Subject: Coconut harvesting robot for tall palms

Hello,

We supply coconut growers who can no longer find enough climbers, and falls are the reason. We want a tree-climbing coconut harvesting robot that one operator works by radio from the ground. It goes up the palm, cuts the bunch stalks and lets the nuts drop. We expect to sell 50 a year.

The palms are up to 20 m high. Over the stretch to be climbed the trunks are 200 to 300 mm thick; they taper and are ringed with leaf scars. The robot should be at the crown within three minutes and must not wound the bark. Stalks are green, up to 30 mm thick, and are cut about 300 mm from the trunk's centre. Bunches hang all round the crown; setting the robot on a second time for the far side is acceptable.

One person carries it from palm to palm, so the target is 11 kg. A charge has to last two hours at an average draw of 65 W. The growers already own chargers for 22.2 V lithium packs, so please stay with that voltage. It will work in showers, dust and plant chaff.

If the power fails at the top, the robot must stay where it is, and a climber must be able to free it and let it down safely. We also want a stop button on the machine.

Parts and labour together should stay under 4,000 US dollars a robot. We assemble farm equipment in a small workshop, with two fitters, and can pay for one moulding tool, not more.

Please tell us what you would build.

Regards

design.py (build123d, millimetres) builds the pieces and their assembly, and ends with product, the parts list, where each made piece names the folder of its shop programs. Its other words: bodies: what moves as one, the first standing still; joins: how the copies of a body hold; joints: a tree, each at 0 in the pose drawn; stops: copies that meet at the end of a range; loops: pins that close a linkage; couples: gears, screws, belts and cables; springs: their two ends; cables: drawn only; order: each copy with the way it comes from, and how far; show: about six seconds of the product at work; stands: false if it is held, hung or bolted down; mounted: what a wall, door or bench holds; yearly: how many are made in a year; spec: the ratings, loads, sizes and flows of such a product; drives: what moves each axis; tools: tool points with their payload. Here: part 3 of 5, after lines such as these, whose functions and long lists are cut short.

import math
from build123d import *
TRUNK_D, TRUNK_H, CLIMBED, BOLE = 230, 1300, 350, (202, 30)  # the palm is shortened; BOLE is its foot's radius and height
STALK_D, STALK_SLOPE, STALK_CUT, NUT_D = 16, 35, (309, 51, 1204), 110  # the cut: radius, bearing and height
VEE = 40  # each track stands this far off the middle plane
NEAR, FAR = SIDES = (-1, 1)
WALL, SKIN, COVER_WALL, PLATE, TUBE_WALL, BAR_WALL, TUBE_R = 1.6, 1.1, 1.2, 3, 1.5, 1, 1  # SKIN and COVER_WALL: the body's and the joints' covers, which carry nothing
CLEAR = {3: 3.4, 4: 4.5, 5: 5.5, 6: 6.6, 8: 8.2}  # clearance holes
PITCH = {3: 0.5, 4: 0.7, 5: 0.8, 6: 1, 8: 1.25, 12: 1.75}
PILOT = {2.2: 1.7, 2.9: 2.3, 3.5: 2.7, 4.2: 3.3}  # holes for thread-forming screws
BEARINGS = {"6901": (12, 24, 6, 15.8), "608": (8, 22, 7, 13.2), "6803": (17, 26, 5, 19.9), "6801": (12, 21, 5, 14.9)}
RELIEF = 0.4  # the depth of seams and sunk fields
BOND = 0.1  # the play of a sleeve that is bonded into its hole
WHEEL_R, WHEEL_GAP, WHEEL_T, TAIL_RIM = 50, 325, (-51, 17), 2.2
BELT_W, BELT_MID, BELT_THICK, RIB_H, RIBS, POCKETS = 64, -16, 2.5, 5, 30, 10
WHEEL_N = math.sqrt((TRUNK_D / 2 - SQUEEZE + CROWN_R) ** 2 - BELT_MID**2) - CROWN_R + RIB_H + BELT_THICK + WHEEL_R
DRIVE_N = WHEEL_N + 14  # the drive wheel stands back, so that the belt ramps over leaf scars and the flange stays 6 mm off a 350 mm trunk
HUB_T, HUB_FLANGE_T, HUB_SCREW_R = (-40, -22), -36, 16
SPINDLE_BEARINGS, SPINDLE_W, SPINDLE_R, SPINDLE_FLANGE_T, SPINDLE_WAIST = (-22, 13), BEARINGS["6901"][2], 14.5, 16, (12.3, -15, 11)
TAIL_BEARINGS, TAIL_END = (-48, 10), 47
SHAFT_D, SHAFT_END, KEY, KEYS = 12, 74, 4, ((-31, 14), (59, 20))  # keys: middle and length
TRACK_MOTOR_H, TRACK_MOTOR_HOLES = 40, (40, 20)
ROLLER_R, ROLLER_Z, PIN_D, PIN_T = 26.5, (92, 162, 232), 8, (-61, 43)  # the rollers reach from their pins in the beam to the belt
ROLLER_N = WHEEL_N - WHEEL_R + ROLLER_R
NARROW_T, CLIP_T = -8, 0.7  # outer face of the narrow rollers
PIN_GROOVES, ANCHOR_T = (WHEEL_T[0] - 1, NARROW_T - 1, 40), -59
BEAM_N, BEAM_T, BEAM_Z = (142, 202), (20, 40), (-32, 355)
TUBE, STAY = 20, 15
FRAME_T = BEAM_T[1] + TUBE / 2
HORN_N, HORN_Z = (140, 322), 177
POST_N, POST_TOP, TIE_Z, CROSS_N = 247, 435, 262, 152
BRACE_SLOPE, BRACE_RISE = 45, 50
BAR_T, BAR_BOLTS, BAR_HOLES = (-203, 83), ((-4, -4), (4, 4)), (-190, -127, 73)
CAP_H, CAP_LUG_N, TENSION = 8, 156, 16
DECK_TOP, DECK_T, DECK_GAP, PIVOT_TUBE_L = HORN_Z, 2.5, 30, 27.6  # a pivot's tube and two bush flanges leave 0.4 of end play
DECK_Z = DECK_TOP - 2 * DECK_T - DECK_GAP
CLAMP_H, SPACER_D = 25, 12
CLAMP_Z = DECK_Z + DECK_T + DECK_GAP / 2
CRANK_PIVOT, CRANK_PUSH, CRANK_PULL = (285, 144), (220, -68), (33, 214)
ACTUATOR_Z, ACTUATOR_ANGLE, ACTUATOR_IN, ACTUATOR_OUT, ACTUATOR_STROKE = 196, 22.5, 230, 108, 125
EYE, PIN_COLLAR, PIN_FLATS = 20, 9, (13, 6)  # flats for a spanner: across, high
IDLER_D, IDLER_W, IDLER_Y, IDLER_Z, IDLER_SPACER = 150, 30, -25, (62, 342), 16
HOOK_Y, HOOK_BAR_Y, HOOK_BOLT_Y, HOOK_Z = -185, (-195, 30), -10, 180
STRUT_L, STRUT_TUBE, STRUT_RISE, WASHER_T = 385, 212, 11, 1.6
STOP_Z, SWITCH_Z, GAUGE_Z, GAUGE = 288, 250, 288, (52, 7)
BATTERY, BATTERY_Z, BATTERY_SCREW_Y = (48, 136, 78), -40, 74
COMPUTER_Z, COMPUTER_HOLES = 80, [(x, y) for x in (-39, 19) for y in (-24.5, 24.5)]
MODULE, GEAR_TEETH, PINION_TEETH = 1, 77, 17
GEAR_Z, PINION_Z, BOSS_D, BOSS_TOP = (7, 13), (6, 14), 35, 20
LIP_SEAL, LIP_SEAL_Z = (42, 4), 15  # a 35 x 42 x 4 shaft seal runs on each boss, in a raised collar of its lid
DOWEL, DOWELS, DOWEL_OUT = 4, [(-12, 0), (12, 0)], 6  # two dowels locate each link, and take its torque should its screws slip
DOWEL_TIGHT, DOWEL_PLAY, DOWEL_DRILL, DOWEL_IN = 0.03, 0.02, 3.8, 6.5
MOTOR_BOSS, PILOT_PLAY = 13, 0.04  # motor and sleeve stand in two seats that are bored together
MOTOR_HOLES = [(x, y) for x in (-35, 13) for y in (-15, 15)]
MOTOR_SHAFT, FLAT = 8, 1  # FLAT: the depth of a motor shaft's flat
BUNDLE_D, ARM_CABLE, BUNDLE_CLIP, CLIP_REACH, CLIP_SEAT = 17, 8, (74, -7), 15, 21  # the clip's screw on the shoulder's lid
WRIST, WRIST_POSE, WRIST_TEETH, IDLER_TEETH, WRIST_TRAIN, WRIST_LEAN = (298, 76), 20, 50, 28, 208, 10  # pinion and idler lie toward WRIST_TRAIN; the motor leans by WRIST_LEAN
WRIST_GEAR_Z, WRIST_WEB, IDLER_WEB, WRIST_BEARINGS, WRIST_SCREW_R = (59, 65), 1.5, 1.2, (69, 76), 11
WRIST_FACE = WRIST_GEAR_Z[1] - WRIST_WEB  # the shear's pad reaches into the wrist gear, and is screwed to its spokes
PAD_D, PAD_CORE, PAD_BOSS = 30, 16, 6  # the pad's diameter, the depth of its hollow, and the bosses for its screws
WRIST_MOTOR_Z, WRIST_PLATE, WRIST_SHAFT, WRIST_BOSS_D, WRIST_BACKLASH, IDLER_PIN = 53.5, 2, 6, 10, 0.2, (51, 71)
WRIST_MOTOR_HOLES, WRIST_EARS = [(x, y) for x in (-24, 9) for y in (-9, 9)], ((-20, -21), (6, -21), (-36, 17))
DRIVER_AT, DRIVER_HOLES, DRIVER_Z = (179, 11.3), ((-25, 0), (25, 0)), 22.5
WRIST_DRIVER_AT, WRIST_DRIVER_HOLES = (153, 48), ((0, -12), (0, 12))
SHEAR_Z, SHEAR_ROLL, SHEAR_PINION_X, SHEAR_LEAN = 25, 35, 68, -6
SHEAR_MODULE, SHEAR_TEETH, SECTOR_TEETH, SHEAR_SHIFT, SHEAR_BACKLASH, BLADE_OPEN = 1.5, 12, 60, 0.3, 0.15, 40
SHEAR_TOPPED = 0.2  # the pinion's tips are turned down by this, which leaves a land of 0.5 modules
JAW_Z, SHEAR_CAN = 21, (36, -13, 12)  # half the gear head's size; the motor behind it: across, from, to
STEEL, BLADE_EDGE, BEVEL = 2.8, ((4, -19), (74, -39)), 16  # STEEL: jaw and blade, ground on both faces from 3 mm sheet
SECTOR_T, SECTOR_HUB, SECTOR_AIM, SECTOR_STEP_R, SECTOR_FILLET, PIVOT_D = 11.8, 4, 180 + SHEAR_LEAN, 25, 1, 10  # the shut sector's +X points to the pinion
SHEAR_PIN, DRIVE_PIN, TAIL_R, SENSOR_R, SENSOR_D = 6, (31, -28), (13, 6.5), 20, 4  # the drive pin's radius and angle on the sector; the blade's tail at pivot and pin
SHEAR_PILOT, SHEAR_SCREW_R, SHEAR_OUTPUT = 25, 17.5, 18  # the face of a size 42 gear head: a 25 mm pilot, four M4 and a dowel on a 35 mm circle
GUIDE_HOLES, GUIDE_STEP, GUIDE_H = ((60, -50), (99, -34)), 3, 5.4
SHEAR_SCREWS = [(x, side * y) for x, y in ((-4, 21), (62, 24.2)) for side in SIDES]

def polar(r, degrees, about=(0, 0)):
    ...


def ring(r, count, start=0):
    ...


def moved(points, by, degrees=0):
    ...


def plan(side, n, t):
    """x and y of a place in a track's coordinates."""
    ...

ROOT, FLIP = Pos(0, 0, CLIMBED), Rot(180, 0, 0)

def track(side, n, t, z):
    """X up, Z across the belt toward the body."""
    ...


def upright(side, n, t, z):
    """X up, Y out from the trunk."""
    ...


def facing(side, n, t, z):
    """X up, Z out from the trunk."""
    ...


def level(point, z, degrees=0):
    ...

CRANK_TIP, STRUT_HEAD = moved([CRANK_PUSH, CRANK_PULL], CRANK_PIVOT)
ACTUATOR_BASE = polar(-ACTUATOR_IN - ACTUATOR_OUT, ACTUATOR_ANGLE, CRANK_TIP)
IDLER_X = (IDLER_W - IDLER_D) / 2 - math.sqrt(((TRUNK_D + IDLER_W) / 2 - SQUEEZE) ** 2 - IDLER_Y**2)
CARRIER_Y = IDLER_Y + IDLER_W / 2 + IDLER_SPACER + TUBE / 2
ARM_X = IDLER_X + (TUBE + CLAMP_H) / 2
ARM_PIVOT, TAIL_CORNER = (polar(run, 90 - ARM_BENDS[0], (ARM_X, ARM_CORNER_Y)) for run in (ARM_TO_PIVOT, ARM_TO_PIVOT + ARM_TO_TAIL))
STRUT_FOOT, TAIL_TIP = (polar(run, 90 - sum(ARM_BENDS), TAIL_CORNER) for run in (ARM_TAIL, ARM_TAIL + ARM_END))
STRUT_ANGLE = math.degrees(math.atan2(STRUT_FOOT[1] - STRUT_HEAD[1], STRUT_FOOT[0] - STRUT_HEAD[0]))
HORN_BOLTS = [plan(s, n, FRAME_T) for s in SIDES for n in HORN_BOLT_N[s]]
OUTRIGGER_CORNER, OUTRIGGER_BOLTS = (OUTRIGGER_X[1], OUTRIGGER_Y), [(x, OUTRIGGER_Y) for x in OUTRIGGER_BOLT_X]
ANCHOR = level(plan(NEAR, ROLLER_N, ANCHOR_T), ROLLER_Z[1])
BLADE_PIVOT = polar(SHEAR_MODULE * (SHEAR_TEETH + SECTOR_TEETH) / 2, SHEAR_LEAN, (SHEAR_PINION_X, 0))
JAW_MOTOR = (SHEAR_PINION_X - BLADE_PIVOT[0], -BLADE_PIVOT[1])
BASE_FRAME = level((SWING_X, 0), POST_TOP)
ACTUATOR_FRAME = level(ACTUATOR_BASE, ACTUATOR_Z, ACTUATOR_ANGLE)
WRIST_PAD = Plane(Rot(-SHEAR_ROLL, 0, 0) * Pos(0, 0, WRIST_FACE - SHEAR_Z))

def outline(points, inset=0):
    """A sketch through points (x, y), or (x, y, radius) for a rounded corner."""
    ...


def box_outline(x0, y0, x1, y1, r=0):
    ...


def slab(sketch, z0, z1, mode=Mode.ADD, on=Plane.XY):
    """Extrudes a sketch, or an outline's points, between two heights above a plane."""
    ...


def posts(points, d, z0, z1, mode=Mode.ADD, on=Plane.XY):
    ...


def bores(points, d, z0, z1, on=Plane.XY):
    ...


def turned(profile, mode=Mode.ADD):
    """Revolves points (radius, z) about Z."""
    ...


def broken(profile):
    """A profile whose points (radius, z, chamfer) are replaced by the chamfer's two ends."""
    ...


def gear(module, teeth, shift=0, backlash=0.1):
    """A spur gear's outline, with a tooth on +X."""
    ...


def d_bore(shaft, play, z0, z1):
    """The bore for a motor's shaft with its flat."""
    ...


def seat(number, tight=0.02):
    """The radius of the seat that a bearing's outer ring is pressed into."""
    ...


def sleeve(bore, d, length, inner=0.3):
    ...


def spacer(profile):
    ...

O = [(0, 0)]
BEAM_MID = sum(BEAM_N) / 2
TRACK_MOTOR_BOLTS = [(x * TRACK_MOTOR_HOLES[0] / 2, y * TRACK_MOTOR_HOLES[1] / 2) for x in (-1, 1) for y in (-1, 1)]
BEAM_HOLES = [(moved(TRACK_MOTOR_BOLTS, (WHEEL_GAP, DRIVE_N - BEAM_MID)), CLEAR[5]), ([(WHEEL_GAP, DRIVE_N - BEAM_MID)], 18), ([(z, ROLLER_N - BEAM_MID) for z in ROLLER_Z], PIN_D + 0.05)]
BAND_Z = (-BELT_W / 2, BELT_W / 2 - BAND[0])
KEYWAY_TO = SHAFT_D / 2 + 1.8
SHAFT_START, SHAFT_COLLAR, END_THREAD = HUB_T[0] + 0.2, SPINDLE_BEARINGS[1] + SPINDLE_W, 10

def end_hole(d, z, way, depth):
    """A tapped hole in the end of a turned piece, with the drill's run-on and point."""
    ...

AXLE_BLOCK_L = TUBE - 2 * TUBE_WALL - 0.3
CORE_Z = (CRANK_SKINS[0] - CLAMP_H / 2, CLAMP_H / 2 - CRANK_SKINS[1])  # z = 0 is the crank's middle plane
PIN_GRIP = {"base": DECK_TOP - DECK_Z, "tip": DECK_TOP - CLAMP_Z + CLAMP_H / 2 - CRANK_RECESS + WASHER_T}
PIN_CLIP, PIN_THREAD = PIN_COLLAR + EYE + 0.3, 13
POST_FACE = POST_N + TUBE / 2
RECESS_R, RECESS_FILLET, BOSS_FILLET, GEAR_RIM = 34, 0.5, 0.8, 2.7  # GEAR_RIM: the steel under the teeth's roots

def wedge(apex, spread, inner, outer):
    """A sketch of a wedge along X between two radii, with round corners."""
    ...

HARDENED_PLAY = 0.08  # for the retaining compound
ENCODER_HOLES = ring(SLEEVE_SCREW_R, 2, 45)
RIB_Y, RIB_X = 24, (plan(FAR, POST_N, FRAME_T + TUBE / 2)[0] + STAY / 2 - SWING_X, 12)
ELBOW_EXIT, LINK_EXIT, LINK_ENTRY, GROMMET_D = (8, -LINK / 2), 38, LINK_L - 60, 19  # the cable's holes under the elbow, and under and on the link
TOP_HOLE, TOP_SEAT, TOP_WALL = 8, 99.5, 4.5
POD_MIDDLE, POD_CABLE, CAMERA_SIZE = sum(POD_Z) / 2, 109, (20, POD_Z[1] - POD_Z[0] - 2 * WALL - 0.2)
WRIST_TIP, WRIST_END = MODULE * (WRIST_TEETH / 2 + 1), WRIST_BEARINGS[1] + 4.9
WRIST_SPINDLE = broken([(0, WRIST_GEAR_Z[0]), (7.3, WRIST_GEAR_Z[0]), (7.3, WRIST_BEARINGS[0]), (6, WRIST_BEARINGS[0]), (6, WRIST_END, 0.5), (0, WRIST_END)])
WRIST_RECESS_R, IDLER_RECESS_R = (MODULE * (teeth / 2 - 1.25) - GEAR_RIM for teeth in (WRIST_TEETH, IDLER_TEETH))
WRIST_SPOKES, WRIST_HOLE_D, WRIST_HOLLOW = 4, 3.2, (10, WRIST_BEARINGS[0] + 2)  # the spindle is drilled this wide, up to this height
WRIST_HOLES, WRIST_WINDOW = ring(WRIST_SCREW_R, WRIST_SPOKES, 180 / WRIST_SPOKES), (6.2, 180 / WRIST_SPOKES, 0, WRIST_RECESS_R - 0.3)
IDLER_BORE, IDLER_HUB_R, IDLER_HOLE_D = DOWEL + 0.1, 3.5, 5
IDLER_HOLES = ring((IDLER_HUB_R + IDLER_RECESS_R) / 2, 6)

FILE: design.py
def make_wrist_gear():
    """Toughened steel: a rim on four spokes, and a hollow spindle; its hollows are greased against rust."""
    d, top = WRIST_HOLLOW
    with BuildPart() as wheel:
        turned(WRIST_SPINDLE)
        end_hole(5, WRIST_END, -1, END_THREAD)
        slab(gear(MODULE, WRIST_TEETH, backlash=WRIST_BACKLASH), *WRIST_GEAR_Z)
        bores(O, 2 * WRIST_RECESS_R, WRIST_GEAR_Z[0], WRIST_FACE)
        turned([(0, WRIST_FACE), (d / 2, WRIST_FACE), (d / 2, top), (0, top + 0.3 * d)], Mode.SUBTRACT)
        for k in range(WRIST_SPOKES):
            slab(wedge(*WRIST_WINDOW).rotate(Axis.Z, 360 * k / WRIST_SPOKES), *WRIST_GEAR_Z, Mode.SUBTRACT)
        bores(WRIST_HOLES, WRIST_HOLE_D, *WRIST_GEAR_Z)
    return wheel.part


WRIST_SPACER = sleeve(12.2, 14.8, WRIST_BEARINGS[1] - WRIST_BEARINGS[0] - 5)


def make_wrist_spacer():  # between the inner rings
    return spacer(WRIST_SPACER)


def make_wrist_idler():  # toughened steel, recessed to a web; it keeps the motor clear of the swinging shear
    with BuildPart() as wheel:
        slab(gear(MODULE, IDLER_TEETH, backlash=WRIST_BACKLASH), *WRIST_GEAR_Z)
        bores(O, IDLER_BORE, *WRIST_GEAR_Z)
        turned(box_outline(IDLER_HUB_R, WRIST_GEAR_Z[0] + IDLER_WEB, IDLER_RECESS_R, WRIST_GEAR_Z[1] + 1, RECESS_FILLET), Mode.SUBTRACT)
        bores(IDLER_HOLES, IDLER_HOLE_D, *WRIST_GEAR_Z)
    return wheel.part


def make_wrist_pinion():
    with BuildPart() as pinion:
        slab(gear(MODULE, PINION_TEETH), *WRIST_GEAR_Z)
        d_bore(WRIST_SHAFT, HARDENED_PLAY, *WRIST_GEAR_Z)
    return pinion.part


def make_wrist_plate():  # carries the wrist's motor
    with BuildPart() as plate:
        slab([(13, 13, 3), (-24, 13, 6), (-35, 23, 4), (-42, 17, 4), (-28, 3, 6), (-28, -25, 6), (13, -25, 6)], 0, WRIST_PLATE)
        slab(box_outline(-19, -14, -9, 8, 4), 0, WRIST_PLATE, Mode.SUBTRACT)
        for points, d in ((O, WRIST_BOSS_D + 0.2), (WRIST_MOTOR_HOLES, CLEAR[3]), (WRIST_EARS, 3.1)):
            bores(points, d, 0, WRIST_PLATE)
    return plate.part


# ---------------------------------------------------------------- shear
SHEAR_SECTIONS = [(-19, 40, 36, 16), (-13, 49, 42, 18), (10, 50, 46, 21), (30, 50, 46, 21), (45, 53, 46, 6), (91, 57, 46, 6)]  # x, width, height, corner radius
SHEAR_NOSE = [(89.3, -28.2), (100, -36, 14), (118, -32, 14), (140, -12, 10), (136, 14, 14), (106, 24, 20), (89.3, 28.2)]
SHEAR_CABLE, SHEAR_MOTOR_HOLES, SHEAR_DOWEL = (4, -13), ring(SHEAR_SCREW_R, 4, 45), ((-SHEAR_SCREW_R, 0),)


def shear_housing():
    head = JAW_Z + 0.2
    with BuildPart(mode=Mode.PRIVATE) as housing:
        for x, w, h, r in SHEAR_SECTIONS:
            with BuildSketch(Plane.YZ.offset(x)):
                RectangleRounded(w, h, r)
        loft(ruled=True)
        x, w, h, r = SHEAR_SECTIONS[-2]
        with BuildSketch(Plane.YZ.offset(x)):  # the seam between barrel and head
            Rectangle(2 * w, 2 * h)
            RectangleRounded(w - 2 * RELIEF, h - 2 * RELIEF, r, mode=Mode.SUBTRACT)
        extrude(amount=-0.8, mode=Mode.SUBTRACT)
        posts(O, PAD_D, SHEAR_Z - WRIST_FACE, 0, on=WRIST_PAD)
        bores(O, SHEAR_CAN[0] + 0.6, -17, SHEAR_CAN[2], Plane.YZ)
        bores(O, 2 * JAW_Z + 0.3, SHEAR_CAN[2] - 0.3, SHEAR_PINION_X, Plane.YZ)  # the gear motor's bed
        for side in SIDES:  # cores beside the gear head
            slab(box_outline(68, side * (head - 1), 86, side * 25.6), -17, 17, Mode.SUBTRACT)
            slab(box_outline(48, side * (head - 1), 57, side * 24.8), -17, 17, Mode.SUBTRACT)
        slab(moved(box_outline(-head, -head, head, head), (SHEAR_PINION_X, 0)), -JAW_Z - 0.1, JAW_Z + 0.1, Mode.SUBTRACT)
    return housing.part


def make_shear_top():
    with BuildPart() as top:
        add(shear_housing())
        split(bisect_by=Plane.XY, keep=Keep.TOP)
        slab(box_outline(SHEAR_PINION_X + 12, -30, 100, 30), JAW_Z - 0.2, 30, Mode.SUBTRACT)  # jaw and blade lie here
        slab(box_outline(SHEAR_PINION_X + JAW_Z, -30, 100, 30), 0, 30, Mode.SUBTRACT)
        slab(moved(box_outline(-21.8, -18.5, 30, 18.5, 3), (SHEAR_PINION_X, 0)), JAW_Z - 0.2, 30, Mode.SUBTRACT)  # window over the pinion
        bores(O, PAD_D - 2 * WALL, -PAD_CORE, 0, WRIST_PAD)
        posts(WRIST_HOLES, PAD_BOSS, -PAD_CORE, 0, on=WRIST_PAD)
        bores(WRIST_HOLES, PILOT[2.9], -9, 0, WRIST_PAD)
        bores(SHEAR_SCREWS, PILOT[2.2], 0, 9)
        bores([SHEAR_CABLE], 6, 5, 30)
    return top.part

def make_shear_back():
    with BuildPart() as back:
        add(shear_housing())
        split(bisect_by=Plane.XY, keep=Keep.BOTTOM)
        slab(SHEAR_NOSE, -4, JAW_Z - 0.2)
        bores([BLADE_PIVOT], 22, 0, JAW_Z)  # room for the pivot's spring and nut
        bores(moved([SENSOR_AT], BLADE_PIVOT), SENSOR_D + 1, 0, JAW_Z)
        bores(moved(STOPS, BLADE_PIVOT), SHEAR_PIN + 1, JAW_Z - 3, JAW_Z)
        slab(outline(SHEAR_NOSE, WALL), -4, JAW_Z - 0.2 - WALL, Mode.SUBTRACT)
        bores(SHEAR_SCREWS, 2.5, -5, 0)
        bores(SHEAR_SCREWS, 4.6, -30, -5)
    return back.part


# Jaw, blade and guide have their origin on the blade's pivot. The blade's tail swings between two pins in the jaw.
TAIL_AIM, TAIL_TAPER = SECTOR_AIM + DRIVE_PIN[1], math.degrees(math.asin((TAIL_R[0] - TAIL_R[1]) / DRIVE_PIN[0]))
STOP_SPAN = math.degrees(math.asin((TAIL_R[0] + SHEAR_PIN / 2) / DRIVE_PIN[0])) - TAIL_TAPER
STOPS = [polar(DRIVE_PIN[0], TAIL_AIM + angle) for angle in (-STOP_SPAN, BLADE_OPEN + STOP_SPAN)]
DRIVE_PIN_AT, MAGNET_AT, SENSOR_AT = polar(DRIVE_PIN[0], TAIL_AIM), polar(SENSOR_R, TAIL_AIM), polar(SENSOR_R, TAIL_AIM + BLADE_OPEN)
JAW_OUTLINE = [(JAW_MOTOR[0] - 21.5, JAW_MOTOR[1] - 18, 4), (-38, JAW_MOTOR[1] - 18, 4), (-32, -20, 6), (-10, -20, 8), (6, -39, 30), (56, -62, 14), (84, -53, 30), (107, -37, 5), (104, -26, 4), (94, -24, 3), (78, -35, 14),
               (46, -26, 60), (16, -13, 6), (12, 13, 10), (-8, 15, 6), (-15, 34, 6), (-30, JAW_MOTOR[1] + 18, 6), (JAW_MOTOR[0] - 21.5, JAW_MOTOR[1] + 18, 4)]
# The pivot's shoulder, the gear head's pilot and its dowel, and the stop pins fit in ground holes.
JAW_FITS = [(O, PIVOT_D + 0.02), ([JAW_MOTOR], SHEAR_PILOT + 0.03), (moved(SHEAR_DOWEL, JAW_MOTOR), DOWEL - DOWEL_TIGHT), (STOPS, SHEAR_PIN - DOWEL_TIGHT)]
JAW_HOLES = [(moved(SHEAR_MOTOR_HOLES, JAW_MOTOR), CLEAR[4]), (GUIDE_HOLES, CLEAR[3]), ([SENSOR_AT], SENSOR_D + BOND)]


def make_jaw():
    with BuildPart() as jaw:
        slab(JAW_OUTLINE, 0, STEEL)
        for points, d in JAW_FITS + JAW_HOLES:
            bores(points, d, 0, STEEL)
    return jaw.part


SECTOR_SPAN, SECTOR_TIP = [k * 360 / SECTOR_TEETH for k in (-9.5, 1.5)], SHEAR_MODULE * (SECTOR_TEETH / 2 + 1 - SHEAR_SHIFT)  # eleven teeth
SECTOR_OUTLINE = [polar(60, SECTOR_SPAN[0]), polar(60, SECTOR_SPAN[1]), (*polar(38, SECTOR_SPAN[1]), 4), (27, -1, 10), (15, 2, 8), (6, 11, 8), (-11, 11, 10), (-11, -11, 10), (6, -12, 6), (*polar(27, SECTOR_SPAN[0] + 12), 8), (*polar(38, SECTOR_SPAN[0]), 4)]
SECTOR_HOLES = [(O, PIVOT_D + 0.05), ([polar(*DRIVE_PIN)], SHEAR_PIN - DOWEL_TIGHT)]


def make_sector():
    """It lies flat on the blade's tail, and drives it by a pin that is pressed through its whole thickness."""
    with BuildPart() as sector:
        slab(gear(SHEAR_MODULE, SECTOR_TEETH, -SHEAR_SHIFT, SHEAR_BACKLASH), 0, SECTOR_T)
        slab(SECTOR_OUTLINE, 0, SECTOR_T, Mode.INTERSECT)
        turned([(0, SECTOR_HUB), (SECTOR_STEP_R, SECTOR_HUB, SECTOR_FILLET), (SECTOR_STEP_R, SECTOR_T), (0, SECTOR_T)], Mode.SUBTRACT)
        for points, d in SECTOR_HOLES:
            bores(points, d, 0, SECTOR_T)
    return sector.part


TAIL_APEX = polar(TAIL_R[0] / math.sin(math.radians(TAIL_TAPER)), TAIL_AIM)
BLADE_OUTLINE = [(*TAIL_APEX, TAIL_R[1]), (*polar(-71, TAIL_AIM - TAIL_TAPER, TAIL_APEX), 8), BLADE_EDGE[0], BLADE_EDGE[1], (88, -29, 3), (78, -13, 20), (43, -3, 60), (16, 3, 10), (*polar(-64, TAIL_AIM + TAIL_TAPER, TAIL_APEX), 10)]
BLADE_HOLES = [(O, PIVOT_D + 0.05), ([DRIVE_PIN_AT], SHEAR_PIN + 0.03)]


def make_blade():
    (x0, y0), (x1, y1) = BLADE_EDGE
    along = Vector(x1 - x0, y1 - y0).normalized()
    rise = math.tan(math.radians(BEVEL))
    with BuildPart() as blade:
        slab(BLADE_OUTLINE, 0, STEEL)
        for points, d in BLADE_HOLES:
            bores(points, d, 0, STEEL)
        bores([MAGNET_AT], SENSOR_D + BOND, 0, STEEL)
        slab([(0, 0), ((STEEL + 1) / rise, STEEL + 1), (-2, STEEL + 1), (-2, 0)], 0, 100, Mode.SUBTRACT, Plane((x0, y0, 0), x_dir=(-along.Y, along.X, 0), z_dir=along))  # the ground edge
    return blade.part


SHEAR_PINION_Z, SHEAR_TIP = (JAW_Z + 2 * STEEL - 0.2, JAW_Z + 2 * STEEL + SECTOR_T + 0.2), SHEAR_MODULE * (SHEAR_TEETH / 2 + 1 + SHEAR_SHIFT) - SHEAR_TOPPED
OUTPUT_TOP, SHANK_D, SHANK_END, SHANK_KEY = JAW_Z + 2.5, SHAFT_D - 0.02, -3, (10, 20)  # the key's middle and length


def pinion_shaft(shank):
    return broken([(0, SHANK_END), (shank / 2, SHANK_END, 0.6), (shank / 2, OUTPUT_TOP), (7.4, OUTPUT_TOP), (7.4, SHEAR_PINION_Z[0]), (SHEAR_TIP, SHEAR_PINION_Z[0]), (SHEAR_TIP, SHEAR_PINION_Z[1]), (0, SHEAR_PINION_Z[1])])


def make_shear_pinion():
    """Cut on its own shaft, which is keyed into the gear head's hollow output."""
    with BuildPart() as pinion:
        slab(gear(SHEAR_MODULE, SHEAR_TEETH, SHEAR_SHIFT, SHEAR_BACKLASH), *SHEAR_PINION_Z)
        posts(O, 15, SHANK_END, SHEAR_PINION_Z[0])
        turned(pinion_shaft(SHANK_D), Mode.INTERSECT)
        with BuildSketch(Plane.YZ.offset(SHAFT_D / 2 - 2.5)):  # DIN 6885 keyway
            with Locations((0, SHANK_KEY[0])):
                SlotOverall(SHANK_KEY[1], KEY, rotation=90)
        extrude(amount=KEY, mode=Mode.SUBTRACT)
    return pinion.part


GUIDE_OUTLINE = [(31, -50, 2), (56, -62, 14), (84, -53, 30), (107, -37, 5), (104, -26, 4), (94, -23, 3), (77, -35, 12), (60, -37, 12), (47, -30, 2)]
GUIDE_SLOT = [(25, -28), (76, -43.5, 5), (93, -32, 5), (93, -15), (25, -15)]  # the blade's tip runs in here


def make_jaw_guide():
    with BuildPart() as guide:
        slab(GUIDE_OUTLINE, 0, GUIDE_H)
        slab(GUIDE_SLOT, 0, GUIDE_STEP, Mode.SUBTRACT)
        bores(GUIDE_HOLES, 3, 0, GUIDE_H)
    return guide.part


# ---------------------------------------------------------------- bought parts
HEADS = {"ISO4762": {3: (5.5, 3), 4: (7, 4), 5: (8.5, 5), 6: (10, 6), 8: (13, 8)}, "ISO7380": {3: (5.7, 1.65), 4: (7.6, 2.2), 5: (9.5, 2.75), 6: (10.5, 3.3), 8: (14, 4.4)},
         "TAPPING": {2.2: (4.2, 1.8), 2.9: (5.5, 2.4), 3.5: (6.6, 2.9), 4.2: (8, 3.5)}}
NUTS = {"ISO10511": {4: (7, 5), 5: (8, 6.2), 6: (10, 7), 8: (13, 9.2)}, "ISO4035": {12: (18, 6)}}
WASHERS = {"ISO7089 M5": (5.3, 10, 1), "ISO7089 M6": (6.4, 12, 1.6), "ISO7089 M8": (8.4, 16, 1.6), "large washer ISO7093 M5, 15 x 1": (5.3, 15, 1)}


def make_screw(kind, d, length):
    with BuildPart() as screw:
        across, high = HEADS[kind][d]
        turned([(0, -length), (d / 2, -length), (d / 2, 0), (across / 2, 0), (across / 2, high, 0.1 * d if kind == "ISO4762" else 0.85 * high), (0, high)])
        top = screw.part.bounding_box().max.Z
        slab([polar(0.36 * d, 60 * k) for k in range(6)], top - 0.35 * d, top, Mode.SUBTRACT)
    return screw.part


def make_nut(kind, d):
    flats, high = NUTS[kind][d]
    with BuildPart() as nut:
        slab(ring(flats / math.sqrt(3), 6), 0, high)
        bores(O, d, 0, high)
    return nut.part


def make_ring(bore, d, z0, z1):
    with BuildPart() as part:
        turned(box_outline(bore / 2, z0, d / 2, z1))
    return part.part


def make_dowel(d, length):
    return spacer(broken([(0, 0), (d / 2, 0, d / 10), (d / 2, length, d / 10), (0, length)]))


def make_clinch_nut():
    with BuildPart() as nut:
        turned([(2, -0.9), (2.7, -0.9), (2.7, 0), (3.95, 0), (3.95, 2), (2, 2)])
    return nut.part


def make_standard(name):
    """A standard part, by its name."""
    kind, size = name.split()[0], name.split()[1].lstrip("M")
    if name in WASHERS:
        return make_ring(*WASHERS[name][:2], 0, WASHERS[name][2])
    if kind == "ISO2338":
        return make_dowel(*map(float, size.split("x")))
    if kind == "INSERT":
        return make_ring(4, 5, -6, 0)
    if kind == "CLINCH":
        return make_clinch_nut()
    return make_nut(kind, float(size)) if kind in NUTS else make_screw(kind, *map(float, size.split("x")))


def make_inner_ring(number):
    bore, _, width, shoulder = BEARINGS[number]
    return spacer(broken([(bore / 2, 0, 0.2), (shoulder / 2, 0), (shoulder / 2, width), (bore / 2, width, 0.2)]))


def make_outer_ring(number):
    _, d, width, shoulder = BEARINGS[number]
    return spacer(broken([(shoulder / 2 + 0.1, 0), (d / 2, 0, 0.2), (d / 2, width, 0.2), (shoulder / 2 + 0.1, width)]))


def make_clip():
    with BuildPart() as clip:
        turned(box_outline(3, 0, 6, CLIP_T))
        slab(box_outline(0, -2.6, 7, 2.6), 0, CLIP_T, Mode.SUBTRACT)
    return clip.part


def make_key(length):
    with BuildPart() as key:
        with BuildSketch():
            SlotOverall(length, KEY)
        extrude(amount=KEY)
    return key.part


def make_bush():
    with BuildPart() as bush:
        turned([(6, -8), (6.6, -8), (7, -7.2), (7, 0), (10, 0), (10, 1), (6, 1)])
    return bush.part


def make_magnet(d, high):
    with BuildPart() as magnet:
        posts(O, d, 0, high)
    return magnet.part


def make_blade_sensor():
    with BuildPart() as sensor:
        posts(O, SENSOR_D, -12, 0)
    return sensor.part


def make_elbow_socket():
    with BuildPart() as socket:
        slab(box_outline(0, -14, 14, 14), 0, 9)
    return socket.part


def make_elbow_plug():
    with BuildPart() as plug:
        slab(box_outline(-9, -14, 0, 14), 0.3, 8.7)
        slab(box_outline(-9, -2, 0, 2), 8.7, 11)  # the latch, which also keys it
    return plug.part


def make_trunk():
    with BuildPart() as trunk:
        turned([(0, 0), (BOLE[0], 0), (*BOLE, 12), (TRUNK_D / 2, BOLE[1]), (TRUNK_D / 2, TRUNK_H), (0, TRUNK_H)])
    return trunk.part


def make_crown():
    """The palm's head with one bunch; its stalk is drawn with the shear's cut in it."""
    r, bearing_angle, z = STALK_CUT
    stalk = Plane(Rot(0, 0, bearing_angle) * Pos(r, 0, z) * Rot(0, 90 + STALK_SLOPE, 0))
    with BuildPart() as crown:
        turned([(0, TRUNK_H), (TRUNK_D / 2, TRUNK_H), (TRUNK_D / 2 + 4, TRUNK_H + 50, 40), (50, TRUNK_H + 95, 40), (0, TRUNK_H + 95)])
        posts(O, STALK_D, -260, NUT_D + 15, on=stalk)
        slab(box_outline(-STALK_D, -STALK_D, STALK_D / 2 - 3, STALK_D), -5, 5, Mode.SUBTRACT, stalk)
        with Locations(*[stalk.location * Pos(x, y, NUT_D + 25) for x, y in ring(NUT_D / 2 - 2, 3)]):
            Sphere(NUT_D / 2)
    return crown.part


def make_track_motor():
    """z = 0 is the mounting face; the motor hangs at -x."""
    with BuildPart() as motor:
        slab(box_outline(-42, -23, 26, 23, 5), 0, TRACK_MOTOR_H)
        posts([(0, TRACK_MOTOR_H / 2)], 38, -102, -42, on=Plane.YZ)
        posts([(0, TRACK_MOTOR_H / 2)], 30, -112, -102, on=Plane.YZ)  # Hall encoder
        bores(O, 17, 0, TRACK_MOTOR_H)
        bores(O, 20.1, 1.9, TRACK_MOTOR_H - 1.9)
        bores(TRACK_MOTOR_BOLTS, 5, 0, 9)
    return motor.part


def make_track_motor_output():
    with BuildPart() as output:
        turned(box_outline(SHAFT_D / 2 + 0.01, 2, 10, TRACK_MOTOR_H - 2))
        slab(box_outline(0, -KEY / 2 - 0.01, KEYWAY_TO, KEY / 2 + 0.01), 0, TRACK_MOTOR_H, Mode.SUBTRACT)
    return output.part


def make_joint_motor():
    with BuildPart() as motor:
        slab(box_outline(-40, -20, 18, 20, 3), -33, 0)
        posts(O, MOTOR_BOSS, 0, 1)
        posts([(0, -16.5)], 31.5, -92, -40, on=Plane.YZ)
        posts([(0, -16.5)], 12.6, -94.4, -92, on=Plane.YZ)
        for y in (-10.4, 10.4):  # 2.8 mm tabs for push-on terminals
            slab(box_outline(-100, y - 0.25, -92, y + 0.25), -17.9, -15.1)
        bores(O, MOTOR_SHAFT + 0.1, -33, 1)
        bores(MOTOR_HOLES, 4, -6, 0)
    return motor.part


def make_motor_shaft(d, z0, flat, z1):
    with BuildPart() as shaft:
        turned(broken([(0, z0), (d / 2, z0), (d / 2, z1, 0.4), (0, z1)]))
        slab(box_outline(d / 2 - FLAT, -d, d, d), flat, z1, Mode.SUBTRACT)
    return shaft.part


def make_encoder():
    with BuildPart() as board:
        slab(moved(box_outline(-22, -10, 22, 10, 6), (0, 0), 45), -1.6, 0)
        slab(box_outline(-2.5, -2, 2.5, 2), 0, 1.4)  # the chip faces the magnet
        slab(moved(box_outline(-5, -9, 5, -4), (0, 0), 45), -5, -1.6)  # keyed socket
        bores(ENCODER_HOLES, 3.2, -1.6, 0)
    return board.part


def make_actuator():
    """Along X from the rear eye, with the motor at +y."""
    front = ACTUATOR_IN - 17
    with BuildPart() as actuator:
        slab([(0, -10), (15, -10), (15, 10), (0, 10)], -EYE / 2, EYE / 2)
        posts(O, EYE, -EYE / 2, EYE / 2)
        slab(box_outline(-18, -18, 54, 18, 17), 14, 42, on=Plane.YZ)
        posts([(36, 0)], 33, 42, 100, on=Plane.YZ)
        slab(box_outline(-15, -15, 15, 15, 8), 42, front, on=Plane.YZ)
        slab(box_outline(-17, -17, 17, 17, 9), front - 12, front, on=Plane.YZ)
        slab(moved(ring(2.9, 6), (36, 0)), 92, 100, Mode.SUBTRACT, Plane.YZ)  # the override: a 5 mm key, put in from behind between the covers, winds the clamp open
        bores(O, EYE + 0.3, 42, front, Plane.YZ)
        bores(O, CLEAR[8], -EYE, EYE)
    return actuator.part


def make_actuator_rod():
    with BuildPart() as rod:
        posts(O, EYE, 44 - ACTUATOR_IN, -14, on=Plane.YZ)
    return rod.part


def make_actuator_eye():
    with BuildPart() as eye:
        slab([(-14, -12, 1.5), (12, -12, 5), (12, 12, 5), (-14, 12, 1.5)], -EYE / 2, EYE / 2)
        bores(O, CLEAR[8], -EYE, EYE)
    return eye.part


def make_ball_stud():
    with BuildPart() as stud:
        posts(O, 6, -12.5, 0)
        slab(ring(4.6, 6), 0, 3)
        posts(O, 5, 3, STRUT_RISE)
        with Locations((0, 0, STRUT_RISE)):
            Sphere(5)
    return stud.part


def ball_socket():
    """At the origin, with its shank along +X and its mouth toward -Z."""
    turned([(0, 7), (8, 7, 5), (8, -5, 2), (0, -5)])
    posts(O, 10, 6, 20, on=Plane.YZ)
    Sphere(5.05, mode=Mode.SUBTRACT)
    bores(O, 7.5, -6, 0)


def make_strut_tube():
    with BuildPart() as tube:
        ball_socket()
        posts(O, 18, 20, STRUT_TUBE, on=Plane.YZ)
        bores(O, 8.1, 28, STRUT_TUBE, Plane.YZ)
    return tube.part


def make_strut_rod():
    with BuildPart() as rod:
        ball_socket()
        posts(O, 8, 20, STRUT_L - STRUT_TUBE + 25, on=Plane.YZ)
    return rod.part


def make_idler_hub():
    half, bore = IDLER_W / 2, seat("608", 0.06)
    with BuildPart() as hub:
        turned(box_outline(50, 2 - half, 54, half - 2))
        turned([(9.5, 7 - half), (bore, 7 - half), (bore, -half), (15, -half), (15, half), (bore, half), (bore, half - 7), (9.5, half - 7)])
        for k in range(10):
            slab(moved(box_outline(14, -1.5, 51, 1.5), (0, 0), 36 * k), 4 - half, half - 4)
    return hub.part


def make_idler_tyre():
    half = IDLER_W / 2
    with BuildPart() as tyre:
        turned([(54, -half), (IDLER_D / 2, -half, half - 0.01), (IDLER_D / 2, half, half - 0.01), (54, half)])
    return tyre.part


def make_battery():
    with BuildPart() as pack:
        slab(box_outline(-BATTERY[1] / 2, -BATTERY[2] / 2, BATTERY[1] / 2, BATTERY[2] / 2, 6), -BATTERY[0], 0)
        slab(box_outline(36, 16, 52, 24, 1), 0, 4)  # XT60 socket
        slab(box_outline(-49, 17, -39, 23, 1), 0, 4)  # charge port
    return pack.part


def make_computer():  # 85 x 56 with holes at 58 x 49
    with BuildPart() as computer:
        slab(box_outline(-42.5, -28, 42.5, 28, 3), 0, 1.6)
        slab(box_outline(-24, -14, 6, 16), 1.6, 11)  # heat sink
        for y in (-26, -8, 10):  # sockets
            slab(box_outline(25, y, 44, y + 15), 1.6, 16)
        bores(COMPUTER_HOLES, 2.7, 0, 1.6)
    return computer.part


def make_stop_button():
    with BuildPart() as button:
        turned([(0, -9.5), (8, -9.5), (8, 0), (10, 0), (10, 5, 1.2), (6.5, 5), (6.5, 13), (15, 13, 1.5), (15, 27, 7), (0, 27)])
        posts(O, 15.5, -34, -9.5)  # contacts
    return button.part


def make_stop_nut():
    with BuildPart() as nut:
        slab(ring(11, 6), 0, 3)
        bores(O, 16, 0, 3)
    return nut.part


def make_charge_socket():
    with BuildPart() as socket:
        turned([(0, -16), (4.5, -16), (4.5, -9), (6, -9), (6, 0), (7.5, 0), (7.5, 2.5, 1), (0, 2.5)])
    return socket.part


def make_charge_nut():
    with BuildPart() as nut:
        slab(ring(8.6, 6), 0, 2.5)
        bores(O, 12, 0, 2.5)
    return nut.part


def make_main_switch():
    with BuildPart() as switch:
        slab(box_outline(-9.5, -6.35, 9.5, 6.35), -11, 0)
        slab(box_outline(-10.5, -7.5, 10.5, 7.5), 0, 2)
        slab([(-8.3, 2), (8.3, 2), (8.3, 5), (0, 3), (-8.3, 3)], -5, 5, on=Plane.XZ)
        slab(box_outline(-3.9, -2.4, 3.9, 2.4), -17, -11)
    return switch.part


def make_gauge():
    with BuildPart() as gauge:
        slab(box_outline(0.1 - GAUGE[0] / 2, 0.1 - GAUGE[1] / 2, GAUGE[0] / 2 - 0.1, GAUGE[1] / 2 - 0.1, 1), -SKIN, -0.5)
        slab(box_outline(-GAUGE[0] / 2 - 3, -8, GAUGE[0] / 2 + 3, 8), -SKIN - 5, -SKIN)
    return gauge.part


def make_side_grommet():
    r, barb = GROMMET_D / 2 - 0.05, -BAR_WALL - 0.1
    with BuildPart() as grommet:
        turned([(r - 0.8, barb - 1.4), (r - 0.2, barb - 1.4), (r + 0.4, barb), (r, barb), (r, 0), (r + 1.5, 0), (r + 1.5, 1, 0.5), (r - 0.8, 1, 0.5)])
    return grommet.part


def make_top_grommet(bore):  # as wide as it is before its hole squeezes it
    with BuildPart() as grommet:
        turned([(bore / 2, -TOP_WALL - 1.5), (TOP_HOLE / 2 - 0.6, -TOP_WALL - 1.5), (TOP_HOLE / 2 + 0.4, -TOP_WALL), (TOP_HOLE / 2 + 0.4, 0), (TOP_HOLE / 2 + 1.5, 0), (TOP_HOLE / 2 + 1.5, 1.2, 0.6), (bore / 2 + 0.8, 3), (bore / 2, 3)])
    return grommet.part


def make_joint_seal():
    lip, r, high = BOSS_D / 2, LIP_SEAL[0] / 2 + 0.04, LIP_SEAL[1]
    return spacer([(lip + 1.5, 0), (r - 0.4, 0), (r, 0.8), (r, high), (lip + 0.5, high), (lip, high - 1.2), (lip, high - 2)])


def make_bundle_clip():
    """Its tab lies on z = 0 round the screw; the bundle runs along X."""
    with BuildPart() as clip:
        posts([(CLIP_REACH, BUNDLE_D / 2 - 1)], BUNDLE_D + 2.4, -6, 6, on=Plane.YZ)
        slab(box_outline(-6, -6, 6, CLIP_REACH - 6, 2), 0, 1.6)
        bores([(CLIP_REACH, BUNDLE_D / 2 - 1)], BUNDLE_D, -6, 6, Plane.YZ)
        bores(O, CLEAR[4], 0, 1.6)
    return clip.part


def make_wrist_motor():
    """z = 0 is the mounting face, with four M3 at 33 x 18; the motor lies at -x."""
    with BuildPart() as motor:
        slab(box_outline(-31, -16, 15, 16, 2.5), -21.5, 0)
        posts(O, WRIST_BOSS_D, 0, 1)
        posts([(0, -12.5)], 24.4, -62, -31, on=Plane.YZ)
        posts([(0, -12.5)], 20, -72, -62, on=Plane.YZ)  # Hall encoder, with a keyed socket
        bores(O, WRIST_SHAFT + 0.1, -20, 1)
        bores(WRIST_MOTOR_HOLES, 3, -6, 0)
    return motor.part


def make_wrist_driver():
    with BuildPart() as driver:
        slab(box_outline(-13, -15, 13, 15, 2), 0, 1.6)
        slab(box_outline(-12, -8, 12, 8), 1.6, 7)
        bores(WRIST_DRIVER_HOLES, 2.5, 0, 1.6)
    return driver.part


def make_shear_driver():
    with BuildPart() as driver:
        slab(box_outline(-29, -14, 29, 14, 2), 0, 1.6)
        slab(box_outline(-20, -13, 20, 13), 1.6, 11)
        bores(DRIVER_HOLES, 2.5, 0, 1.6)
    return driver.part


def make_camera():
    with BuildPart() as camera:
        slab(box_outline(-9, -CAMERA_SIZE[0] / 2, 3, CAMERA_SIZE[0] / 2), -CAMERA_SIZE[1] / 2, CAMERA_SIZE[1] / 2)
        posts(O, 12, 3, 10.5, on=Plane.YZ)
    return camera.part


def make_shear_motor():
    """The bevel head stands on the origin, with its output along Z; the planetary stages and the motor lie at -x."""
    with BuildPart() as motor:
        slab(box_outline(-JAW_Z, -JAW_Z, JAW_Z, JAW_Z, 3), -JAW_Z, JAW_Z)
        posts(O, SHEAR_PILOT, JAW_Z, OUTPUT_TOP - 0.2)
        posts(O, 2 * JAW_Z - 0.1, SHEAR_CAN[2] - SHEAR_PINION_X, -JAW_Z, on=Plane.YZ)
        posts(O, SHEAR_CAN[0], SHEAR_CAN[1] - SHEAR_PINION_X, SHEAR_CAN[2] - SHEAR_PINION_X, on=Plane.YZ)
        bores(O, SHEAR_OUTPUT + 0.1, -17, OUTPUT_TOP)
        bores(SHEAR_MOTOR_HOLES, 4, JAW_Z - 9, JAW_Z)
        bores(SHEAR_DOWEL, DOWEL + DOWEL_PLAY, JAW_Z - 6, JAW_Z)
    return motor.part


def make_shear_output():
    with BuildPart() as output:
        turned(box_outline(SHAFT_D / 2 + 0.01, -16.9, SHEAR_OUTPUT / 2, OUTPUT_TOP))
        slab(box_outline(0, -KEY / 2 - 0.01, KEYWAY_TO, KEY / 2 + 0.01), -JAW_Z, OUTPUT_TOP, Mode.SUBTRACT)
    return output.part


# The pivot's shoulder stands through sector, blade and jaw. The lock nut sets a disc spring under the jaw, which presses them together with 1.5 kN and takes up wear.
PIVOT_SHOULDER, PIVOT_THREAD, DISC = 10, 15, (10.2, 20, 1.1, 1.2)  # the disc: bore, across, thick, and its height as pressed (1.55 free)


def make_blade_bolt():
    end = -PIVOT_SHOULDER - PIVOT_THREAD
    with BuildPart() as bolt:
        turned([(0, end), (4, end), (4, -PIVOT_SHOULDER), (PIVOT_D / 2 - 0.01, -PIVOT_SHOULDER), (PIVOT_D / 2 - 0.01, 0), (8, 0), (8, 3, 0.6), (0, 3)])
        slab(ring(2.9, 6), -1, 3, Mode.SUBTRACT)
    return bolt.part


def make_disc_spring():
    bore, across, thick, high = DISC
    return spacer([(bore / 2, high - thick), (across / 2 - 0.6, 0), (across / 2, 0), (across / 2, thick), (bore / 2 + 0.6, high), (bore / 2, high)])


# ---------------------------------------------------------------- every piece, its places and the body that carries it
PIECES, AT, BODIES = {}, {}, {}


def listed(name, entry, places, bodies):
    PIECES[name], AT[name] = entry, places if isinstance(places, list) else [places]
    bodies = [bodies] if isinstance(bodies, str) else bodies
    for k in range(len(AT[name])):
        BODIES.setdefault(bodies[k * len(bodies) // len(AT[name])], []).append(f"{name}-{k + 1}")


def made(name, stuff, places, bodies="frame", **more):
    listed(name, {"folder": name.lower().replace(" ", "_"), "material": stuff[0], "finish": stuff[1], **more}, places, bodies)


def bought(name, what, places, bodies="frame", **more):
    listed(name, {"bought": what, **more}, places, bodies)


def bearing(name, number, places, outer, inner):
    for part, body in (("bearing", outer), ("inner ring", inner)):
        bought(f"{name} {part}", f"BEARING {number}, 2RS", places, body, material="bearing steel 100Cr6", finish="steel")


def thread(d, points, z0, z1, male=False):
    return [{"male": male, "d": d, "pitch": PITCH[d], "from": [x, y, z0], "to": [x, y, z1]} for x, y in points]


def on(frames, points, z, turn=Pos()):
    """Places at these points and this height, in each of the frames."""
    return [f * Pos(x, y, h) * turn for f in (frames if isinstance(frames, list) else [frames]) for h in (z if isinstance(z, tuple) else (z,)) for x, y in points]


WHITE_TUBE, BLACK_TUBE, BARE_TUBE = (("aluminium 6063-T6", f) for f in ("white paint", "black paint", "aluminium"))
WHITE_PRINT, BLACK_PRINT, GREY_PRINT = (("PA12", f) for f in ("#f1efe8 plastic", "#26272b plastic", "#6c6e76 plastic"))
ALUMINIUM, STRONG_ALUMINIUM = ("aluminium 6061-T6", "aluminium"), ("aluminium 7075-T6", "aluminium")
BLACK_SHEET, WHITE_SHEET = ("aluminium 6061-T6", "black paint"), ("aluminium 5052-H32", "white paint")
PINION_STEEL, PIN_STEEL = ("alloy steel 42CrMo4", "blackened steel"), ("alloy steel 42CrMo4", "zinc steel")
GEAR_STEEL = ("case-hardening steel 16MnCr5", "blackened steel")
LARGE_WASHER, CLIP = "large washer ISO7093 M5, 15 x 1", "DIN6799 6"

bought("Trunk", "coconut palm trunk", Pos(), "palm", prop=True, material="pine", finish="#4b4440 paint")
bought("Crown", "coconut palm crown with a bunch of nuts", Pos(), "palm", prop=True, material="pine", finish="#6f8f3a paint")

# frame
made("Track beam", WHITE_TUBE, [upright(s, BEAM_MID, sum(BEAM_T) / 2, 0) for s in SIDES])
HORNS = [level(plan(s, 0, FRAME_T), HORN_Z + TUBE / 2, s * VEE) for s in SIDES]
made("Horn", WHITE_TUBE, HORNS[0])
made("Far horn", WHITE_TUBE, HORNS[1])
made("Horn sleeve", STRONG_ALUMINIUM, on(ROOT, HORN_BOLTS, HORN_Z))
made("Near post", WHITE_TUBE, facing(NEAR, POST_N, FRAME_T, HORN_Z + TUBE))
made("Far post", WHITE_TUBE, facing(FAR, POST_N, FRAME_T, HORN_Z + TUBE))
made("Tie", WHITE_TUBE, [level(plan(s, BEAM_N[1], BEAM_T[1] - STAY / 2), TIE_Z, s * VEE) for s in SIDES])
made("Horn brace", WHITE_TUBE, [upright(s, POST_FACE + BRACE_RISE, FRAME_T, HORN_Z + TUBE) * Rot(0, 0, BRACE_SLOPE - 90) for s in SIDES])
made("Front tube", WHITE_TUBE, level(plan(NEAR, CROSS_N, FRAME_T + TUBE / 2), HORN_Z + TUBE / 2, 90))
made("Top tube", WHITE_TUBE, level(plan(NEAR, POST_N, FRAME_T + TUBE / 2), POST_TOP - STAY / 2, 90))
made("Top deck", WHITE_SHEET, BASE_FRAME)
made("Deck rib", WHITE_SHEET, on(BASE_FRAME, [(0, PLATE / 2 + y) for y in (-RIB_Y, RIB_Y)], 0, Rot(90, 0, 0)))
made("Recovery eye", WHITE_SHEET, BASE_FRAME * Pos(RIB_X[0] - STAY, PLATE / 2, -1) * Rot(90, 0, 0))
BAR_FRAME = facing(NEAR, POST_N + TUBE, 0, POST_TOP - TUBE / 2) * Rot(0, 0, -90)
made("Top bar", BLACK_TUBE, BAR_FRAME)
bought("Top bar bolt", "ISO4762 M5x50", on(BAR_FRAME, moved(BAR_BOLTS, (FRAME_T, 0)), TUBE / 2), finish="blackened steel")
bought("Top bar nut", "ISO10511 M5", on(BAR_FRAME, moved(BAR_BOLTS, (FRAME_T, 0)), -1.5 * TUBE, FLIP))
CAPS = [level(plan(s, BEAM_MID, sum(BEAM_T) / 2), BEAM_Z[0], s * VEE - 90) for s in SIDES]
made("Beam cap", WHITE_PRINT, CAPS)
bought("Cap insert", "INSERT M4x6", on(CAPS, [(0, CAP_LUG_N - BEAM_MID)], -CAP_H, FLIP))
bought("Jack washer", LARGE_WASHER, on(CAPS, [(0, WHEEL_N - BEAM_MID)], -CAP_H, FLIP), material="zinc steel", finish="zinc steel")
bought("Jack screw", "ISO4762 M5x50", on(CAPS, [(0, WHEEL_N - BEAM_MID)], -CAP_H - 1, FLIP))

# tracks
DRIVES, TAILS = ([track(s, n, 0, z) for s in SIDES] for n, z in ((DRIVE_N, WHEEL_GAP), (WHEEL_N, 0)))
DRIVE_BODIES, TAIL_BODIES = ["near drive wheel", "far drive wheel"], ["near tail wheel", "far tail wheel"]
TRACK_MOTOR = "worm gear motor 24 V 60 W, 30 rpm, 7 N m, hollow shaft 12 mm, with Hall encoder"
made("Track belt", ("rubber NR", "black rubber"), [upright(s, WHEEL_N, BELT_MID, 0) for s in SIDES])
bought("Belt cord", "endless flat belt 975 x 25 x 2, rubber-faced, with aramid cords under its back", on(AT["Track belt"], O, BAND_Z), material="rubber NR", finish="black rubber")
made("Spindle housing", ALUMINIUM, DRIVES)
bearing("Spindle", "6901", on(DRIVES, O, SPINDLE_BEARINGS), "frame", DRIVE_BODIES)
made("Spindle spacer", ALUMINIUM, on(DRIVES, O, SPINDLE_BEARINGS[0] + SPINDLE_W), DRIVE_BODIES)
made("Drive shaft", STRONG_ALUMINIUM, DRIVES, DRIVE_BODIES)
for key, (middle, length) in zip(("Hub key", "Motor key"), KEYS):
    bought(key, f"parallel key DIN6885 A 4 x 4 x {length}, steel C45", on(DRIVES, [(SHAFT_D / 2 - 2.5, 0)], middle, Rot(0, 90, 0)), DRIVE_BODIES, material="steel C45", finish="steel")
bought("Track motor", TRACK_MOTOR, on(DRIVES, O, BEAM_T[1]), material="aluminium A380", finish="zinc steel", grams=560, threads=thread(5, TRACK_MOTOR_BOLTS, 0, 9))
bought("Track motor output", TRACK_MOTOR, on(DRIVES, O, BEAM_T[1]), DRIVE_BODIES, material="steel C45", finish="steel", grams=55)
made("Bolt sleeve", STRONG_ALUMINIUM, on(AT["Track beam"], BEAM_HOLES[0][0], TUBE_WALL - TUBE / 2) + on(BAR_FRAME, moved(BAR_BOLTS, (FRAME_T, 0)), TUBE_WALL - 1.5 * TUBE))
bought("Track motor bolt", "ISO4762 M5x30", on(DRIVES, TRACK_MOTOR_BOLTS, SPINDLE_FLANGE_T, FLIP))
made("Wheel hub", ALUMINIUM, DRIVES, DRIVE_BODIES)
made("Drive wheel", GREY_PRINT, DRIVES, DRIVE_BODIES)
bought("Hub screw", "TAPPING 4.2x13", on(DRIVES, ring(HUB_SCREW_R, 4), HUB_T[0], FLIP), DRIVE_BODIES)
bought("Shaft washer", LARGE_WASHER, on(DRIVES, O, HUB_T[0], FLIP), DRIVE_BODIES, material="zinc steel", finish="zinc steel")
bought("Shaft screw", "ISO7380 M5x10", on(DRIVES, O, HUB_T[0] - 1, FLIP), DRIVE_BODIES)
made("Tail axle", STRONG_ALUMINIUM, TAILS)
made("Axle block", ALUMINIUM, on(TAILS, O, (sum(BEAM_T) - AXLE_BLOCK_L) / 2))
bought("Tail nut", "ISO4035 M12", on(TAILS, O, BEAM_T[1]))
made("Tail wheel", GREY_PRINT, TAILS, TAIL_BODIES)
bearing("Tail", "6801", on(TAILS, O, TAIL_BEARINGS), TAIL_BODIES, "frame")
made("Tail spacer", ALUMINIUM, on(TAILS, O, TAIL_BEARINGS[0] + 5))
bought("Tail washer", LARGE_WASHER, on(TAILS, O, TAIL_BEARINGS[0], FLIP), material="zinc steel", finish="zinc steel")
bought("Tail screw", "ISO7380 M5x10", on(TAILS, O, TAIL_BEARINGS[0] - 1, FLIP))
NARROW_PINS, WIDE_PINS = ([track(s, ROLLER_N, 0, z) for s in SIDES for z in heights] for heights in (ROLLER_Z[1::-1], ROLLER_Z[2:]))
ROLLER_BODIES = [f"roller {k + 1}" for k in range(6)]
made("Anchor pin", STRONG_ALUMINIUM, NARROW_PINS[0], threads=[{"male": False, "d": 4, "pitch": PITCH[4], "from": [PIN_D / 2, 0, ANCHOR_T], "to": [-PIN_D / 2, 0, ANCHOR_T]}])
made("Roller pin", STRONG_ALUMINIUM, NARROW_PINS[1:])
made("Wide pin", PIN_STEEL, WIDE_PINS)
made("Narrow roller", BLACK_PRINT, NARROW_PINS, ROLLER_BODIES[:4])
made("Wide roller", GREY_PRINT, WIDE_PINS, ROLLER_BODIES[4:])
bought("Pin clip", CLIP, on(NARROW_PINS + WIDE_PINS, O, PIN_GROOVES[2], Rot(0, 0, 180)))
bought("Roller clip", CLIP, on(NARROW_PINS, O, PIN_GROOVES[1], Rot(0, 0, 180)) + on(WIDE_PINS, O, PIN_GROOVES[0], Rot(0, 0, 180)))

# clamp
CRANK_FRAME, ARM_FRAME = level(CRANK_PIVOT, CLAMP_Z), level(ARM_PIVOT, CLAMP_Z)
ACTUATOR = "electric linear actuator 24 V, 1500 N, 12 mm/s, stroke 125, self-locking, with end switches, potentiometer and manual override"
STRUT = "gas strut 400 N, 385 long, 150 stroke, rod 8, tube 18, with 10 mm ball ends"
made("Clamp deck", BLACK_SHEET, on(ROOT, O, (DECK_Z, DECK_TOP - DECK_T)))
made("Outrigger", BLACK_TUBE, level((0, 0), CLAMP_Z))
made("Deck spacer", STRONG_ALUMINIUM, on(ROOT, [ARM_PIVOT, CRANK_PIVOT, ACTUATOR_BASE, *OUTRIGGER_BOLTS, *HORN_BOLTS], DECK_Z + DECK_T))
bought("Pivot bolt", "ISO4762 M8x50", on(ROOT, [CRANK_PIVOT, ARM_PIVOT], DECK_Z, FLIP))
bought("Pivot nut", "ISO10511 M8", on(ROOT, [CRANK_PIVOT, ARM_PIVOT], DECK_TOP))
bought("Knee bolt", "ISO4762 M6x45", on(ROOT, OUTRIGGER_BOLTS, DECK_Z, FLIP))
bought("Knee nut", "ISO10511 M6", on(ROOT, OUTRIGGER_BOLTS, DECK_TOP))
bought("Horn bolt", "ISO4762 M6x65", on(ROOT, HORN_BOLTS, DECK_Z, FLIP))
bought("Horn nut", "ISO10511 M6", on(ROOT, HORN_BOLTS, HORN_Z + TUBE))
made("Lower skin", BLACK_SHEET, CRANK_FRAME * Pos(0, 0, -CLAMP_H / 2), "crank")
made("Upper skin", ("aluminium 7075-T6", "black paint"), CRANK_FRAME * Pos(0, 0, CORE_Z[1]), "crank")  # it lies next to the actuator, and takes twice its force
made("Crank rim", BLACK_PRINT, CRANK_FRAME, "crank")
made("Crank tube", ALUMINIUM, on([CRANK_FRAME, ARM_FRAME], O, -PIVOT_TUBE_L / 2), ["crank", "clamp arm"])
made("Crank cup", ALUMINIUM, level(CRANK_TIP, CLAMP_Z), "crank")
made("Clamp arm", BLACK_TUBE, level((0, 0), CLAMP_Z), "clamp arm")
FACES = (Pos(), FLIP)  # above and below the clamp's middle plane
bought("Pivot bush", "flanged plain bush 12 x 14 x 9, flange 20, fibre-filled plastic for 80 MPa", [f * face * Pos(0, 0, PIVOT_TUBE_L / 2) for f in (CRANK_FRAME, ARM_FRAME) for face in FACES], ["crank", "clamp arm"], material="PA6-GF30", finish="dark grey plastic")
made("Base pin", PIN_STEEL, level(ACTUATOR_BASE, DECK_TOP))
made("Tip pin", PIN_STEEL, level(CRANK_TIP, DECK_TOP), "crank")
bought("Tip washer", "ISO7089 M8", level(CRANK_TIP, DECK_TOP - PIN_GRIP["tip"]), "crank")
bought("Actuator nut", "ISO10511 M8", [level(ACTUATOR_BASE, DECK_Z) * FLIP, level(CRANK_TIP, DECK_TOP - PIN_GRIP["tip"]) * FLIP], ["frame", "crank"])
bought("Actuator", ACTUATOR, ACTUATOR_FRAME, "actuator", material="aluminium 6063-T6", finish="black paint", grams=620)
bought("Actuator rod", ACTUATOR, ACTUATOR_FRAME * Pos(ACTUATOR_IN + ACTUATOR_OUT, 0, 0), "actuator rod", material="aluminium 6063-T6", finish="chrome", grams=96)
bought("Actuator eye", ACTUATOR, AT["Actuator rod"], "actuator rod", material="PA6-GF30", finish="black plastic", grams=14)
bought("Actuator clip", CLIP, on(ROOT, [ACTUATOR_BASE, CRANK_TIP], DECK_TOP + PIN_CLIP), ["frame", "crank"])
STUD_SEATS = [level(p, CLAMP_Z, STRUT_ANGLE + turn) * face for p, turn in ((STRUT_HEAD, 0), (STRUT_FOOT, 180)) for face in FACES]
made("Stud sleeve", STRONG_ALUMINIUM, on(STUD_SEATS[::2], O, -CLAMP_H / 2), ["crank", "clamp arm"])
bought("Stud washer", "ISO7089 M6", on(STUD_SEATS, O, CLAMP_H / 2), ["crank", "clamp arm"])
bought("Ball stud", STRUT, on(STUD_SEATS, O, CLAMP_H / 2 + WASHER_T), ["crank", "clamp arm"], material="zinc steel", finish="zinc steel", grams=9.2, threads=thread(6, O, 0, -12.5, True))
bought("Strut tube", STRUT, on(STUD_SEATS[:2], O, CLAMP_H / 2 + WASHER_T + STRUT_RISE), "strut tubes", material="mild steel S235", finish="black paint", grams=126)
bought("Strut rod", STRUT, on(STUD_SEATS[2:], O, CLAMP_H / 2 + WASHER_T + STRUT_RISE), "strut rods", material="steel C35", finish="chrome", grams=94)
CARRIER_FRAME = ROOT * Plane((IDLER_X, CARRIER_Y, 0), x_dir=(0, 0, 1), z_dir=(0, -1, 0)).location
IDLERS, IDLER_BODIES = on(CARRIER_FRAME, [(z, 0) for z in IDLER_Z], CARRIER_Y - IDLER_Y), ["lower idler", "upper idler"]
IDLER = "caster wheel 150 x 30, polyurethane tyre on a spoked hub, for 608 bearings"
made("Idler carrier", BLACK_TUBE, CARRIER_FRAME, "clamp arm")
bought("Idler hub", IDLER, IDLERS, IDLER_BODIES, material="PA6-GF30", finish="black plastic", grams=75)
bought("Idler tyre", IDLER, IDLERS, IDLER_BODIES, material="TPU", finish="#4a5464 rubber", grams=115)
bearing("Idler", "608", on(IDLERS, O, (-IDLER_W / 2, IDLER_W / 2 - 7)), IDLER_BODIES, "clamp arm")
made("Idler spacer", STRONG_ALUMINIUM, on(IDLERS, O, (-IDLER_SPACER / 2, -IDLER_W / 2 - IDLER_SPACER)), "clamp arm")
bought("Idler axle", "ISO4762 M8x80", on(IDLERS, O, IDLER_W / 2), "clamp arm", finish="blackened steel")
bought("Idler nut", "ISO10511 M8", on(CARRIER_FRAME, [(z, 0) for z in IDLER_Z], -TUBE / 2, FLIP), "clamp arm")
made("Hook bar", BARE_TUBE, level((ARM_X, 0), CLAMP_Z, 90), "clamp arm")
made("Crush sleeve", ALUMINIUM, on(CARRIER_FRAME, [(z, 0) for z in IDLER_Z], -TUBE / 2), "clamp arm")
made("Bar sleeve", STRONG_ALUMINIUM, on(BAR_FRAME, moved(BAR_BOLTS, (FRAME_T, 0)), -TUBE / 2) + on(ROOT, [(ARM_X, HOOK_Y), (ARM_X, HOOK_BOLT_Y)], CLAMP_Z + BAR_WALL - TUBE / 2), ["frame", "clamp arm"])
bought("Bar bolt", "ISO4762 M5x45", level((ARM_X, HOOK_BOLT_Y), CLAMP_Z - CLAMP_H / 2) * FLIP, "clamp arm")
bought("Bar nut", "ISO10511 M5", on(ROOT, [(ARM_X, HOOK_BOLT_Y)], (CLAMP_Z + CLAMP_H / 2, HOOK_Z + 4)), "clamp arm")  # the spring is parked under the upper one
bought("Hook bolt", "ISO4762 M5x40", level((ARM_X, HOOK_Y), CLAMP_Z - TUBE / 2) * FLIP, "clamp arm")
bought("Hook nut", "ISO10511 M5", on(ROOT, [(ARM_X, HOOK_Y)], (CLAMP_Z + TUBE / 2, HOOK_Z + 3)), "clamp arm")
bought("Anchor washer", LARGE_WASHER, ANCHOR * Pos(0, 0, PIN_D / 2 + 3.2), material="zinc steel", finish="zinc steel")  # wider than the spring's loop
bought("Anchor screw", "ISO7380 M4x20", ANCHOR * Pos(0, 0, PIN_D / 2 + 4.2))
bought("Anchor nut", "ISO10511 M4", ANCHOR * Pos(0, 0, -PIN_D / 2) * FLIP)
